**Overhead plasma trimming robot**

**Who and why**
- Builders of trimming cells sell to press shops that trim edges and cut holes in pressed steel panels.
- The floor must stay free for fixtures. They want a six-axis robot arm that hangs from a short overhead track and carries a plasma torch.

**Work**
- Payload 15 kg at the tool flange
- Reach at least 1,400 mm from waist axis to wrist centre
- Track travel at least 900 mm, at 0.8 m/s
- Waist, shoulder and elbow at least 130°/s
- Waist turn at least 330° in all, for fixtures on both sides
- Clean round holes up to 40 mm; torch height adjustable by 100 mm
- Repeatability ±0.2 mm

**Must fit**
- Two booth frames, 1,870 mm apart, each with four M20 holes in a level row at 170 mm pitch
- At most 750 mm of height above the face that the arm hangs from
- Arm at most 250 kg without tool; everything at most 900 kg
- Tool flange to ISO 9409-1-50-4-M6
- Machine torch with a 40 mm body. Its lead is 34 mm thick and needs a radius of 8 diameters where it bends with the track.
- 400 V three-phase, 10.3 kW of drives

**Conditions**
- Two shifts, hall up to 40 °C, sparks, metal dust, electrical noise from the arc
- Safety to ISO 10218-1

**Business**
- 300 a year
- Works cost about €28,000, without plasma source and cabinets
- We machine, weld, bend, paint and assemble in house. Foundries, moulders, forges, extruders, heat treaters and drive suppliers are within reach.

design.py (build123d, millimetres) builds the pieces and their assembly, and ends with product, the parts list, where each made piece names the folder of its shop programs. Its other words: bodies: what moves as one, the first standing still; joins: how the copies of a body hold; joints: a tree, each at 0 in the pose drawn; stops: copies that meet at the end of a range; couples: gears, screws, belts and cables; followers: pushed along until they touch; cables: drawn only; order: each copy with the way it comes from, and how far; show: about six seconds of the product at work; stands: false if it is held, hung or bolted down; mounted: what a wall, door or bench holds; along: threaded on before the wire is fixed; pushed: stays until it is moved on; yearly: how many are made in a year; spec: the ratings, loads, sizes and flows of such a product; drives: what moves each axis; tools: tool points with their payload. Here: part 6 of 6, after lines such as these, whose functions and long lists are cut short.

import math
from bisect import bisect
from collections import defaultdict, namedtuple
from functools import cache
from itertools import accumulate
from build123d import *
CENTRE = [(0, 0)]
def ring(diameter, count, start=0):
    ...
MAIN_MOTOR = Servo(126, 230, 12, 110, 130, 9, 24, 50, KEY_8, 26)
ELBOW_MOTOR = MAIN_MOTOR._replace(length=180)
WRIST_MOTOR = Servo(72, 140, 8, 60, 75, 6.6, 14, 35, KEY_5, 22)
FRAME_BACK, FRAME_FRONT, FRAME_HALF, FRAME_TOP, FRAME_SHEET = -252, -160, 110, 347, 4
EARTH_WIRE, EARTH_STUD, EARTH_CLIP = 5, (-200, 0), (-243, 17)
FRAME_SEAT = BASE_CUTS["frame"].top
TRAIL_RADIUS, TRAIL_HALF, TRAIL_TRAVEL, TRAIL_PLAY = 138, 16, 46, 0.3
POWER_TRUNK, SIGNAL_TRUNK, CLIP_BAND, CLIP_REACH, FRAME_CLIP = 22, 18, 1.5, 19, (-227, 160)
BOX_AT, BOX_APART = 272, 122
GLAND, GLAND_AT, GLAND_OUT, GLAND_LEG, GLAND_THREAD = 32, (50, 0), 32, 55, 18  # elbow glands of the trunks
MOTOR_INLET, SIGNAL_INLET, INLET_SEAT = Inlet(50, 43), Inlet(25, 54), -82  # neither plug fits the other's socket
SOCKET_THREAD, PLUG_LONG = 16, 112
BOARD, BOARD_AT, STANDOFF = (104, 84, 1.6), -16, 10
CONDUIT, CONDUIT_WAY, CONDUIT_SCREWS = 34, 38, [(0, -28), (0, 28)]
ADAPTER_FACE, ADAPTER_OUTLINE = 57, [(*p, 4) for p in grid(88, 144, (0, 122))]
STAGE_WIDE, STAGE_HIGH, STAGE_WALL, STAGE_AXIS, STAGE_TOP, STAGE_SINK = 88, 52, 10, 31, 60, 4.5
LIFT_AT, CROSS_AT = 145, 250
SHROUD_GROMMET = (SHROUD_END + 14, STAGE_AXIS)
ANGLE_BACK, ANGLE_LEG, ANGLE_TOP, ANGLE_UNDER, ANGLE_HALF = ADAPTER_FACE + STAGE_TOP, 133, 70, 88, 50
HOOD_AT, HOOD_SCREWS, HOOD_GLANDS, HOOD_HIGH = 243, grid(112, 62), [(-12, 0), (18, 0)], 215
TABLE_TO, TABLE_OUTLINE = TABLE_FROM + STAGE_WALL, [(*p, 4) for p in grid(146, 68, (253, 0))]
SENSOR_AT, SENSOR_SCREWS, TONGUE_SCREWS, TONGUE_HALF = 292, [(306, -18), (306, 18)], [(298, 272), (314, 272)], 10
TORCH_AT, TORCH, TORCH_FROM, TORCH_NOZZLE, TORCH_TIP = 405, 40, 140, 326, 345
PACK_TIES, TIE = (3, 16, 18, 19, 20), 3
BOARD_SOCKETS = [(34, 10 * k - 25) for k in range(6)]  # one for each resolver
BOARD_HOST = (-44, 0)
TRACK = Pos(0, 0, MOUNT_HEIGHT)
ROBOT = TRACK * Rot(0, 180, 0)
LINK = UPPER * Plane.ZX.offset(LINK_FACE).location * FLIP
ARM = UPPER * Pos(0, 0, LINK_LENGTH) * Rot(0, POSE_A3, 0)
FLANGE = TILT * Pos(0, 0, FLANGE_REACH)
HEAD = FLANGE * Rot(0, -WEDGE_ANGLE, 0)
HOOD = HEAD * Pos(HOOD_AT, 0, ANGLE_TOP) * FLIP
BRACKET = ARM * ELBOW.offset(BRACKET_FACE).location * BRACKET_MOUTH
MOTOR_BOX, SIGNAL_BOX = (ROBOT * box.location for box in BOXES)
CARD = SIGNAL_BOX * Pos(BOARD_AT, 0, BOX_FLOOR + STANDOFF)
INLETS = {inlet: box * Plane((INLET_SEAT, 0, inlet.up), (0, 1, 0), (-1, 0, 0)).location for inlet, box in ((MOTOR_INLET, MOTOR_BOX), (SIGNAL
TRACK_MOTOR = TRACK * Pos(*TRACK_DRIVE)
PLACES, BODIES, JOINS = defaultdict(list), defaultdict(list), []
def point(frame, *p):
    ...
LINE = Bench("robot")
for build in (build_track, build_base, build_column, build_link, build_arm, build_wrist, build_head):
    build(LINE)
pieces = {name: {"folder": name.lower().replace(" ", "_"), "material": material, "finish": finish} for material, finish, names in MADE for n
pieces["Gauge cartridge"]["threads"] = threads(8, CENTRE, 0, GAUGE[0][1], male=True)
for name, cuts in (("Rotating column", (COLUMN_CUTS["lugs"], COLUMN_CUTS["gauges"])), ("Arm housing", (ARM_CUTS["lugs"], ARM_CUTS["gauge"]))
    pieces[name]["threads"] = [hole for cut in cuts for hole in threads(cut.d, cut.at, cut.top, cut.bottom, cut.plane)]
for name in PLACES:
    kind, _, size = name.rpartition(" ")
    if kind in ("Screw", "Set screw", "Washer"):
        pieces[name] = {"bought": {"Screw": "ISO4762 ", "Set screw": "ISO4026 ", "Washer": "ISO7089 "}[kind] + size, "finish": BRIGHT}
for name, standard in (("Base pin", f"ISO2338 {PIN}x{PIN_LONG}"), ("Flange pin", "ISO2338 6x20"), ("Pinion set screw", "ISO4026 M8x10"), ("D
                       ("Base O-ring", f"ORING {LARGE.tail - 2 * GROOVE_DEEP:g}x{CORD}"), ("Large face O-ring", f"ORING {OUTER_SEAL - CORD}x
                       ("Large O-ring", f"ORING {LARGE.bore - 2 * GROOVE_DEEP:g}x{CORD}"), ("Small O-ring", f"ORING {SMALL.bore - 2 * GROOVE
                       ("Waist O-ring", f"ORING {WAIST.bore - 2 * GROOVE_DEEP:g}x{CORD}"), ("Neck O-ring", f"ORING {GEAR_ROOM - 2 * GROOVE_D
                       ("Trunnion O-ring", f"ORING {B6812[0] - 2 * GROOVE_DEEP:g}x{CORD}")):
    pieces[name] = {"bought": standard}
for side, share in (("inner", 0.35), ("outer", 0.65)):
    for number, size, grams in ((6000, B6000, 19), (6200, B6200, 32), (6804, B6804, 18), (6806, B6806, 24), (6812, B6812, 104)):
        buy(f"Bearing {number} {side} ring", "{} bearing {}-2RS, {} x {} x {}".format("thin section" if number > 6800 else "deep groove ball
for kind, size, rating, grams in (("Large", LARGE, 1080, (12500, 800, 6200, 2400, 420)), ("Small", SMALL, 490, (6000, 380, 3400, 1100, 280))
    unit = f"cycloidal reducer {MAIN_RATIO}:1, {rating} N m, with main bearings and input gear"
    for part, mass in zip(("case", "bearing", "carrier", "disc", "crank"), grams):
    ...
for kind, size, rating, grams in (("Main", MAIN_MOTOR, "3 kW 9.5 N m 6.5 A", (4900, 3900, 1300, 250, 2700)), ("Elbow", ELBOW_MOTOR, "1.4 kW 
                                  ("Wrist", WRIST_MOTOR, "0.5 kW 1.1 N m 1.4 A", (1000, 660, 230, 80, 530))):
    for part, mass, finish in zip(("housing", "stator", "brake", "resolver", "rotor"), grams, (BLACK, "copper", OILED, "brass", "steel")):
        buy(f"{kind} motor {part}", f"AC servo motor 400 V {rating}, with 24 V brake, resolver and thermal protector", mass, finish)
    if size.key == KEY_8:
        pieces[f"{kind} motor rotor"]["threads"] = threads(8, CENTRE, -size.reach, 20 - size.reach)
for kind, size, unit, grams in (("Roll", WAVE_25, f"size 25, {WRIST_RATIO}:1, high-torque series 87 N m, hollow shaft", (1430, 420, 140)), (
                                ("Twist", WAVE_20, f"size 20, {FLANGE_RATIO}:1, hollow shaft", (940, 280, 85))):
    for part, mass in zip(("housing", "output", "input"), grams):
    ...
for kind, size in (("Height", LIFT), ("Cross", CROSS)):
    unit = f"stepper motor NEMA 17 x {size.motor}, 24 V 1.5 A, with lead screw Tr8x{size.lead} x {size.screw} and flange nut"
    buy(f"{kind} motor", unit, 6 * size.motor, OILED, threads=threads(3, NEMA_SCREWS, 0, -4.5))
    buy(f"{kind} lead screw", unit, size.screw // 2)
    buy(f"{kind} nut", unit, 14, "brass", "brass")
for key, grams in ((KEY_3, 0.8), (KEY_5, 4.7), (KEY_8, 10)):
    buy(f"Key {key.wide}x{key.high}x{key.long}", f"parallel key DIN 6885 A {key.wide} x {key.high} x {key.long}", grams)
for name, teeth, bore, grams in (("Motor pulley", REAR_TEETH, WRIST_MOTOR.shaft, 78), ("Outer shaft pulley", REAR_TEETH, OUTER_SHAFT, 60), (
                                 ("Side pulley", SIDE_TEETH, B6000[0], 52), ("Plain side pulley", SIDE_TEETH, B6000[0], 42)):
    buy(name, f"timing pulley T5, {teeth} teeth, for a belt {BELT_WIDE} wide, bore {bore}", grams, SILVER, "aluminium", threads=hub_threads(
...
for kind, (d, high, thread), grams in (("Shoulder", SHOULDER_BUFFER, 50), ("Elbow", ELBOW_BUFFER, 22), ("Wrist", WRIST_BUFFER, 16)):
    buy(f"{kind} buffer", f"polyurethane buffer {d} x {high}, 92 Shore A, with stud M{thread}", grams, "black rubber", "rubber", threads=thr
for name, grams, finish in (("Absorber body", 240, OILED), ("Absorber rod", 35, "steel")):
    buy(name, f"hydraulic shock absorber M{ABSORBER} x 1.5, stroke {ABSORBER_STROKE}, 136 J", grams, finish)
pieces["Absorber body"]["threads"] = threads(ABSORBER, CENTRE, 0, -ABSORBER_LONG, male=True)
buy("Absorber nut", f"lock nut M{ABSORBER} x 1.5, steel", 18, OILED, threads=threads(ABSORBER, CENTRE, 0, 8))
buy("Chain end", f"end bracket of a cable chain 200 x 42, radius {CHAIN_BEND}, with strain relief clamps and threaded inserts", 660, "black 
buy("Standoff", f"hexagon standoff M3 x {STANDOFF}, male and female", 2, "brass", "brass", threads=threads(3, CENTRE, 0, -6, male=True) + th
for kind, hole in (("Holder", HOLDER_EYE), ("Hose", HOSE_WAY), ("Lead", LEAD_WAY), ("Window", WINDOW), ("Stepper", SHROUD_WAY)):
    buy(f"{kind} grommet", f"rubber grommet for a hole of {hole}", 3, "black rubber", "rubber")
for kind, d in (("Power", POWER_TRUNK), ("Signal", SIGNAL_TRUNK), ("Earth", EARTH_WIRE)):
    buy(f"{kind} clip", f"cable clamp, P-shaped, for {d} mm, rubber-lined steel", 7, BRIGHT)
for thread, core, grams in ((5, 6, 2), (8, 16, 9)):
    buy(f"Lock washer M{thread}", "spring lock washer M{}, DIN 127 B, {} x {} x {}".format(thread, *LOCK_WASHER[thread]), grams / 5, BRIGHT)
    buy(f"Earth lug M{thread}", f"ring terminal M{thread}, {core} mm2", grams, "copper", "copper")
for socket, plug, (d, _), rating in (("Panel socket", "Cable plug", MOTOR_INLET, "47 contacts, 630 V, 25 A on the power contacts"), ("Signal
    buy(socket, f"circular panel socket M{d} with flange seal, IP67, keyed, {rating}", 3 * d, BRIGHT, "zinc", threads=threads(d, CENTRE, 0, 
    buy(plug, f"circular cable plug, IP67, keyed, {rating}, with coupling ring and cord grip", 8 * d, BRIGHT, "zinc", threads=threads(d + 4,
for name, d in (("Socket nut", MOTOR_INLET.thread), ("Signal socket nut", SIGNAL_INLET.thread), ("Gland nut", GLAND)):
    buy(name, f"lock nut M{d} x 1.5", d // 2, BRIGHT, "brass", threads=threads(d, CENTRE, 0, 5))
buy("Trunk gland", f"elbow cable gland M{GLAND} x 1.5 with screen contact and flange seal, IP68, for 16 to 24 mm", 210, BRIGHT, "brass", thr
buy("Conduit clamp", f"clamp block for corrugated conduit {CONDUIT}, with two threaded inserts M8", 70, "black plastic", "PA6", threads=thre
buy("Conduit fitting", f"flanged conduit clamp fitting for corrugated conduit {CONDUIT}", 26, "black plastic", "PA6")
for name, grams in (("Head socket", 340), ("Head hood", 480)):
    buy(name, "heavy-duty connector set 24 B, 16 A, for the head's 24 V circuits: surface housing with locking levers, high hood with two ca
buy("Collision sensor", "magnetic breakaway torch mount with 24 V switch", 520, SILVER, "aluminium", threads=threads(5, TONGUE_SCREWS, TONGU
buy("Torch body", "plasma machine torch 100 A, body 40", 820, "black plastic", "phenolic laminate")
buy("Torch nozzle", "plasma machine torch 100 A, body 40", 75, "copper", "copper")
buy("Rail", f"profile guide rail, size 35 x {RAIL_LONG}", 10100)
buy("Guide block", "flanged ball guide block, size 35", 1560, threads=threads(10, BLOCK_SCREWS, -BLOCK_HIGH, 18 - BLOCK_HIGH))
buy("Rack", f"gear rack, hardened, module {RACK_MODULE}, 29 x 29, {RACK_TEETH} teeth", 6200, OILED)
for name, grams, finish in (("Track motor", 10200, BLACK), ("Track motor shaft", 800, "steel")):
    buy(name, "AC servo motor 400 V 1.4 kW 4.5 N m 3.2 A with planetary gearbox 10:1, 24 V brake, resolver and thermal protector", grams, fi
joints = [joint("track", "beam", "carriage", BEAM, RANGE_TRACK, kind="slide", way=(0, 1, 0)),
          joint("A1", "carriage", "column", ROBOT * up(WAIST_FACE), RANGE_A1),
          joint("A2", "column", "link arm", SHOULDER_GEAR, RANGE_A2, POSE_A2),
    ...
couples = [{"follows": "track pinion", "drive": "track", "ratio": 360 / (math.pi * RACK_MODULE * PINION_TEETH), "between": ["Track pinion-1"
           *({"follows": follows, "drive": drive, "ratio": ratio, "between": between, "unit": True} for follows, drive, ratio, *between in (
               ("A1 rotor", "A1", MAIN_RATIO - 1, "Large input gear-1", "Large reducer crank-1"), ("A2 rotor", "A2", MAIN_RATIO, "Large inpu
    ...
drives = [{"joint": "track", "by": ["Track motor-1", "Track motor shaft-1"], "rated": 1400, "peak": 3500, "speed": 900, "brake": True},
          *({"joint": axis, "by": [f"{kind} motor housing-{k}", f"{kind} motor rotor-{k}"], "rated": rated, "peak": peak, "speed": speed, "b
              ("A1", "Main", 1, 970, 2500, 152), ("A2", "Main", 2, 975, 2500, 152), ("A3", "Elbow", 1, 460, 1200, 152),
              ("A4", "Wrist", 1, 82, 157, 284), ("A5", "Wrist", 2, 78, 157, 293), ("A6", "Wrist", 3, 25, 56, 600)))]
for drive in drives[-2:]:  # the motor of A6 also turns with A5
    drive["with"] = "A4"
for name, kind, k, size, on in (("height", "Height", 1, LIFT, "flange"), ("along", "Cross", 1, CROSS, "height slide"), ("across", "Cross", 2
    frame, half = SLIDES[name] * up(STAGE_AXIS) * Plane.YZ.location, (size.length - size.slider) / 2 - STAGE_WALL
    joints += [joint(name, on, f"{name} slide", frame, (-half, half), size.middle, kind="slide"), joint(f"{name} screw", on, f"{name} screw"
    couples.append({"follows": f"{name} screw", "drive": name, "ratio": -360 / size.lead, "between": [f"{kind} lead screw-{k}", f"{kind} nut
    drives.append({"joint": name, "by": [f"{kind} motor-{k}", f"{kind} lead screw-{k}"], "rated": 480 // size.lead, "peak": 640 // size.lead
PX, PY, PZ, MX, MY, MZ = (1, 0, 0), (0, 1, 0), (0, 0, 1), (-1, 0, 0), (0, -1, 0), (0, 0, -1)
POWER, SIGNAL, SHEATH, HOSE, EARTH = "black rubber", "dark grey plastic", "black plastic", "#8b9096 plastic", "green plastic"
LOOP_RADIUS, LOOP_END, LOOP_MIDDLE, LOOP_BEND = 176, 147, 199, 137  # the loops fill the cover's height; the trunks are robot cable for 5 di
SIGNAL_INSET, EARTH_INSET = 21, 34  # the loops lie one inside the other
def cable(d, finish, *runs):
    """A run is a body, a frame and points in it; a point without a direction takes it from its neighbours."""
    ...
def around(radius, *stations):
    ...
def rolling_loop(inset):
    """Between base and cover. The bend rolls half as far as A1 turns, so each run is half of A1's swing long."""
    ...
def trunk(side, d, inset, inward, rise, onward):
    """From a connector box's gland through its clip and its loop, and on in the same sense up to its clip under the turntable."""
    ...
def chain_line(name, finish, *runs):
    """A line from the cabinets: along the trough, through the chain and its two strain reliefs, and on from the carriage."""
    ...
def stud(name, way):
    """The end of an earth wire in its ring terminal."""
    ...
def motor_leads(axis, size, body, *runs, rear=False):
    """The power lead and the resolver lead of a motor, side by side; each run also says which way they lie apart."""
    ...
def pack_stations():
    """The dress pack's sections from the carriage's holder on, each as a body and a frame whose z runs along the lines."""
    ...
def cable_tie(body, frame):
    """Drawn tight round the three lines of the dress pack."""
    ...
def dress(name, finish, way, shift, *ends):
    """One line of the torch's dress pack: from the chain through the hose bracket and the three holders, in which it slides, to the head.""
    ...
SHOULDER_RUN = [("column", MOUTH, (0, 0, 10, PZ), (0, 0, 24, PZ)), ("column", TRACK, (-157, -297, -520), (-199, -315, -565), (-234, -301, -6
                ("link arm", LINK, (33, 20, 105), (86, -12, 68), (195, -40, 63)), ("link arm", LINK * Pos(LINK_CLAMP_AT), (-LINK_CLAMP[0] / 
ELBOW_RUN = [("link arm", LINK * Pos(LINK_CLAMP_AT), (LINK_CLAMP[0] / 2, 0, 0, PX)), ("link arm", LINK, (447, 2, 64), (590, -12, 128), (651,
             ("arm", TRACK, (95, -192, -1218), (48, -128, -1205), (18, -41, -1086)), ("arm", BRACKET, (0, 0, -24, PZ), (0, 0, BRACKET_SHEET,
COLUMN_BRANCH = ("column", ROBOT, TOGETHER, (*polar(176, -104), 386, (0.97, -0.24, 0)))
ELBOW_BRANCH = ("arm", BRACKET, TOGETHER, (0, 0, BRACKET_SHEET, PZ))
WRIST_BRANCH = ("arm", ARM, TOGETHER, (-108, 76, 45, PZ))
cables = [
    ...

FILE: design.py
    chain_line("power", SHEATH, ("carriage", TRACK, (455, -25, 300), (360, -58, 130), (312, -BOX_APART / 2, 20)), ("carriage", INLETS[MOTOR_INLET], (0, 0, PLUG_LONG, MZ))),
    chain_line("signal", HOSE, ("carriage", TRACK, (435, 64, 330), (350, 61, 130)), ("carriage", INLETS[SIGNAL_INLET], (0, 0, PLUG_LONG, MZ))),
    *(chain_line(name, finish, ("carriage", TRACK, (436 - x / 2, 75, 330), (436 - x / 2, 105, 90), (436 - x / 2, 170, -10), (385 - x, 290, -50), (300 - x, 430 - x, -90), (170, 510 - x, -200)),
                 ("carriage", TRACK_MOTOR, (x, 95, -245, MY))) for name, finish, x in (("track_power", POWER, -16), ("track_signal", SIGNAL, 16))),
    *(cable(7, POWER, ("carriage", MOTOR_BOX, (INLET_SEAT + SOCKET_THREAD, y, MOTOR_INLET.up + z, PX), (GLAND_AT[0] - 29, y, MOTOR_INLET.up + z, PX),
                       (GLAND_AT[0] + z, y, GLAND_THREAD - FRAME_SHEET, MZ), (GLAND_AT[0] + z, y, -FRAME_SHEET - GLAND_OUT, MZ))) for y, z in ring(15, 6)),
    cable(POWER_TRUNK, POWER, *trunk(-1, POWER_TRUNK, 0, [(-190, 2, LOOP_MIDDLE - LOOP_BEND, (0.25, 0.97, 0))], [], around(201, (222, 376)))),
    cable(SIGNAL_TRUNK, SIGNAL, *trunk(1, SIGNAL_TRUNK, SIGNAL_INSET, [(-191, 92, 115), (-150, 100, 89)], around(174, (186, 350)), [])),
    cable(24, SHEATH, ("column", ROBOT, COLUMN_BRANCH[3], (2, -182, 403), (46, -196, 441)), *SHOULDER_RUN, *ELBOW_RUN),
    cable(5, HOSE, ("carriage", CARD, (*BOARD_HOST, 7, PX)), ("carriage", SIGNAL_BOX, (-44, 0, 39, PZ), (INLET_SEAT + SOCKET_THREAD, 0, SIGNAL_INLET.up, MX))),
    *(cable(4, SIGNAL, ("carriage", CARD, (x, y, BOARD[2], PZ), (x, y, 18, PZ)),
            ("carriage", SIGNAL_BOX, ((BOARD_AT + x + GLAND_AT[0]) / 2, 0.7 * y, 54), (GLAND_AT[0], 0.4 * y, 30, MZ), (GLAND_AT[0], 0.4 * y, -FRAME_SHEET - GLAND_OUT, MZ))) for x, y in BOARD_SOCKETS),
    *motor_leads("A1", MAIN_MOTOR, "column", COLUMN_BRANCH, ("column", ROBOT, PZ, *around(168, (-70, 384), (-40, 384))),
                 ("column", ROBOT, PX, (168, -48, 392), (168, -8, 428)), ("column", ROBOT, PY, (152, 0, 470), (118, 0, 492), (89, 0, 530))),
    *motor_leads("A2", MAIN_MOTOR, "column", COLUMN_BRANCH, ("column", ROBOT, PZ, *around(186, (-70, 384), (-42, 384))),
                 ("column", ROBOT, PX, (176, -72, 392), (180, -36, 428), (196, 0, 462), (200, 45, 470, PY), (235, 92, 490), (285, 88, 555))),
    *(cable(CONDUIT, SHEATH, *run) for run in (SHOULDER_RUN, ELBOW_RUN)),
    *motor_leads("A3", ELBOW_MOTOR, "arm", ELBOW_BRANCH, ("arm", BRACKET, PY, (-10, 0, 115, PZ), (-45, -7, 155)), rear=True),
    cable(20, SHEATH, ("arm", BRACKET, ELBOW_BRANCH[3]), ("arm", ARM, (128, 104, -102), (50, 108, -128), (-50, 98, -108), (-102, 86, -35), WRIST_BRANCH[3])),
    *motor_leads("A4", WRIST_MOTOR, "arm", WRIST_BRANCH, ("arm", ARM, PX, (-120, 35, 88), (-126, -30, 90)), ("arm", ARM, PY, (-155, -76, 96))),
    *motor_leads("A5", WRIST_MOTOR, "arm", WRIST_BRANCH, ("arm", ARM, PY, (-150, 84, 95))),
    *motor_leads("A6", WRIST_MOTOR, "arm", WRIST_BRANCH, ("arm", ARM, PY, (-138, 56, 92), (-195, 14, 98))),
    *(dress(name, HOSE, way, shift, ("height slide", HOOD, (*gland, HOOD_HIGH, MZ)))
      for name, way, shift, gland in (("switch", 0, (6, 0, 25), HOOD_GLANDS[0]), ("steppers", 1, (-4, -18, 12), HOOD_GLANDS[1]))),
    dress("torch", SHEATH, 2, (0, 8, -2), ("height slide", TRACK, (-800, 20, -1140), (-885, 4, -1262)), ("across slide", HEAD, (TORCH_AT, 0, TORCH_FROM, PZ))),
    cable(5, SHEATH, ("height slide", HOOD, (-63, -10, 20, MX)), ("height slide", HEAD, (142, 70, 5)),  # the slack for the stroke bows out behind the head
          ("flange", HEAD, (112, 88, -12), (ADAPTER_FACE + STAGE_AXIS, 47, LIFT_AT + SHROUD_GROMMET[0], MY), (ADAPTER_FACE + STAGE_AXIS, 27, -17.5, MY))),
    cable(5, SHEATH, ("height slide", HOOD, (63, 10, 20, PX)), ("height slide", HEAD, (338, -38, 66), (346, -50, 100), (345.5, -27, ANGLE_UNDER + STAGE_AXIS, PY))),
    cable(5, SHEATH, ("height slide", HOOD, (63, -12, 20, PX)), ("height slide", HEAD, (332, 50, 66)), ("along slide", HEAD, (318, 88, 150), (CROSS_AT + 27, 95.5, ANGLE_UNDER + STAGE_TOP + STAGE_AXIS, MX))),
    cable(4, SHEATH, ("height slide", HOOD, (63, -2, 20, PX)), ("height slide", HEAD, (350, 34, 80)), ("across slide", HEAD, (354, 30, 200), (SENSOR_AT + 32, 0, TABLE_TO + 17, MX))),
    cable(8, EARTH, (*stud("beam", MX)[:2], (180, 0, 12, MX)), stud("beam", MX)),
    chain_line("carriage_earth", EARTH, ("carriage", TRACK, (412, 85, 330), (400, 112, 100), (372, 120, 20)), stud("carriage", MX)),
    chain_line("base_earth", EARTH, ("carriage", TRACK, (465, 70, 320), (430, 20, 100), (375, 3, 0)),
               ("carriage", ROBOT, (-275, 0, FRAME_SEAT + 4, PX), (EARTH_CLIP[0] + 4, 0, FRAME_SEAT + 4, PX), (-223, -34, 45), (-203, -48, 44)), stud("base", MX)),
    cable(EARTH_WIRE, EARTH, stud("base", PX), ("carriage", ROBOT, *around(176, (-167, 56)), *around(168, (-176, 88), (165, 98), (140, 100))), *rolling_loop(EARTH_INSET),
          ("column", ROBOT, *around(LOOP_RADIUS, (186, 332), (220, 358)), *around(191, (238, 358), (256, 362))), stud("column", MX)),
    cable(EARTH_WIRE, EARTH, stud("column", PX), ("column", ROBOT, (0, -200, 405), (46, -204, 441)), *SHOULDER_RUN, ELBOW_RUN[0], ("link arm", LINK, (415, 0, 50), (452, 0, 31)), stud("link", MX)),
    cable(EARTH_WIRE, EARTH, stud("link", PX), ("link arm", LINK, (440, 14, 32), (418, 10, 48)), *ELBOW_RUN[1:],
          ("arm", BRACKET, (-4, 14, 32), (-22, 38, 24)), stud("arm", MX)),
    cable(EARTH_WIRE, EARTH, ("carriage", MOTOR_BOX, (INLET_SEAT + SOCKET_THREAD, 15, MOTOR_INLET.up - 14, PX)), stud("box", MX)),
    cable(EARTH_WIRE, EARTH, ("height slide", HOOD, (-63, 12, 20, MX)), stud("head", MX)),
    cable(EARTH_WIRE, EARTH, ("height slide", HOOD, (-63, -18, 30, MX)), ("height slide", HEAD, (160, 55, 48), (150, 84, 130)), ("across slide", HEAD, (182, 68, 208)), stud("table", MX)),
    *(cable_tie(*pack_stations()[k]) for k in PACK_TIES),
]

product = {
    "name": "Inverted plasma cutting robot arm",
    "yearly": 300,
    "pieces": pieces,
    "bodies": dict(BODIES),
    "joins": JOINS,
    "joints": joints,
    "stops": [{"joint": "trailing stop", "at": end, "between": ["Trailing stop-1", "Stop guide-1"]} for end in (-TRAIL_TRAVEL, TRAIL_TRAVEL)],
    "followers": [{"joint": "trailing stop", "between": ["Trailing stop-1", "Crush tube-1", "Crush tube-2"], "pushed": True}],
    "couples": couples,
    "drives": drives,
    "tools": [{"on": "Tool flange-1", "at": point(FLANGE, 0, 0, 0), "payload_kg": 15}],
    "cables": cables,
    "order": LINE.steps,
    "show": [{"move": {"track": -260, "A1": 25, "A3": 16, "A5": -16, "height": -20}, "seconds": 1.2},
             {"move": {"A2": 20, "A3": -5, "A5": -15, "height": -4}, "seconds": 0.9},
             *({"move": {"along": round(x, 1), "across": round(y, 1)}, "seconds": 0.3, "steady": True} for x, y in ring(12, 8) + ring(12, 1) + CENTRE),
             {"move": {"A2": 12, "A3": 4, "A4": 35, "A5": -25, "A6": -30}, "seconds": 0.7},
             {"move": {"track": 280, "A1": -20, "A4": -35, "A6": 30}, "seconds": 1.5},
             {"move": dict.fromkeys(("track", "A1", "A2", "A3", "A4", "A5", "A6", "height"), 0), "seconds": 1}],
    "stands": False,
    "mounted": ["Beam end plate-1", "Beam end plate-2"],
    "spec": {"grams": 747000, "volts": 400, "watts": 10300},  # the arm's 225 kg, with estimates of 12 kg for the head and 510 kg for the track with its rail pads and trough
}
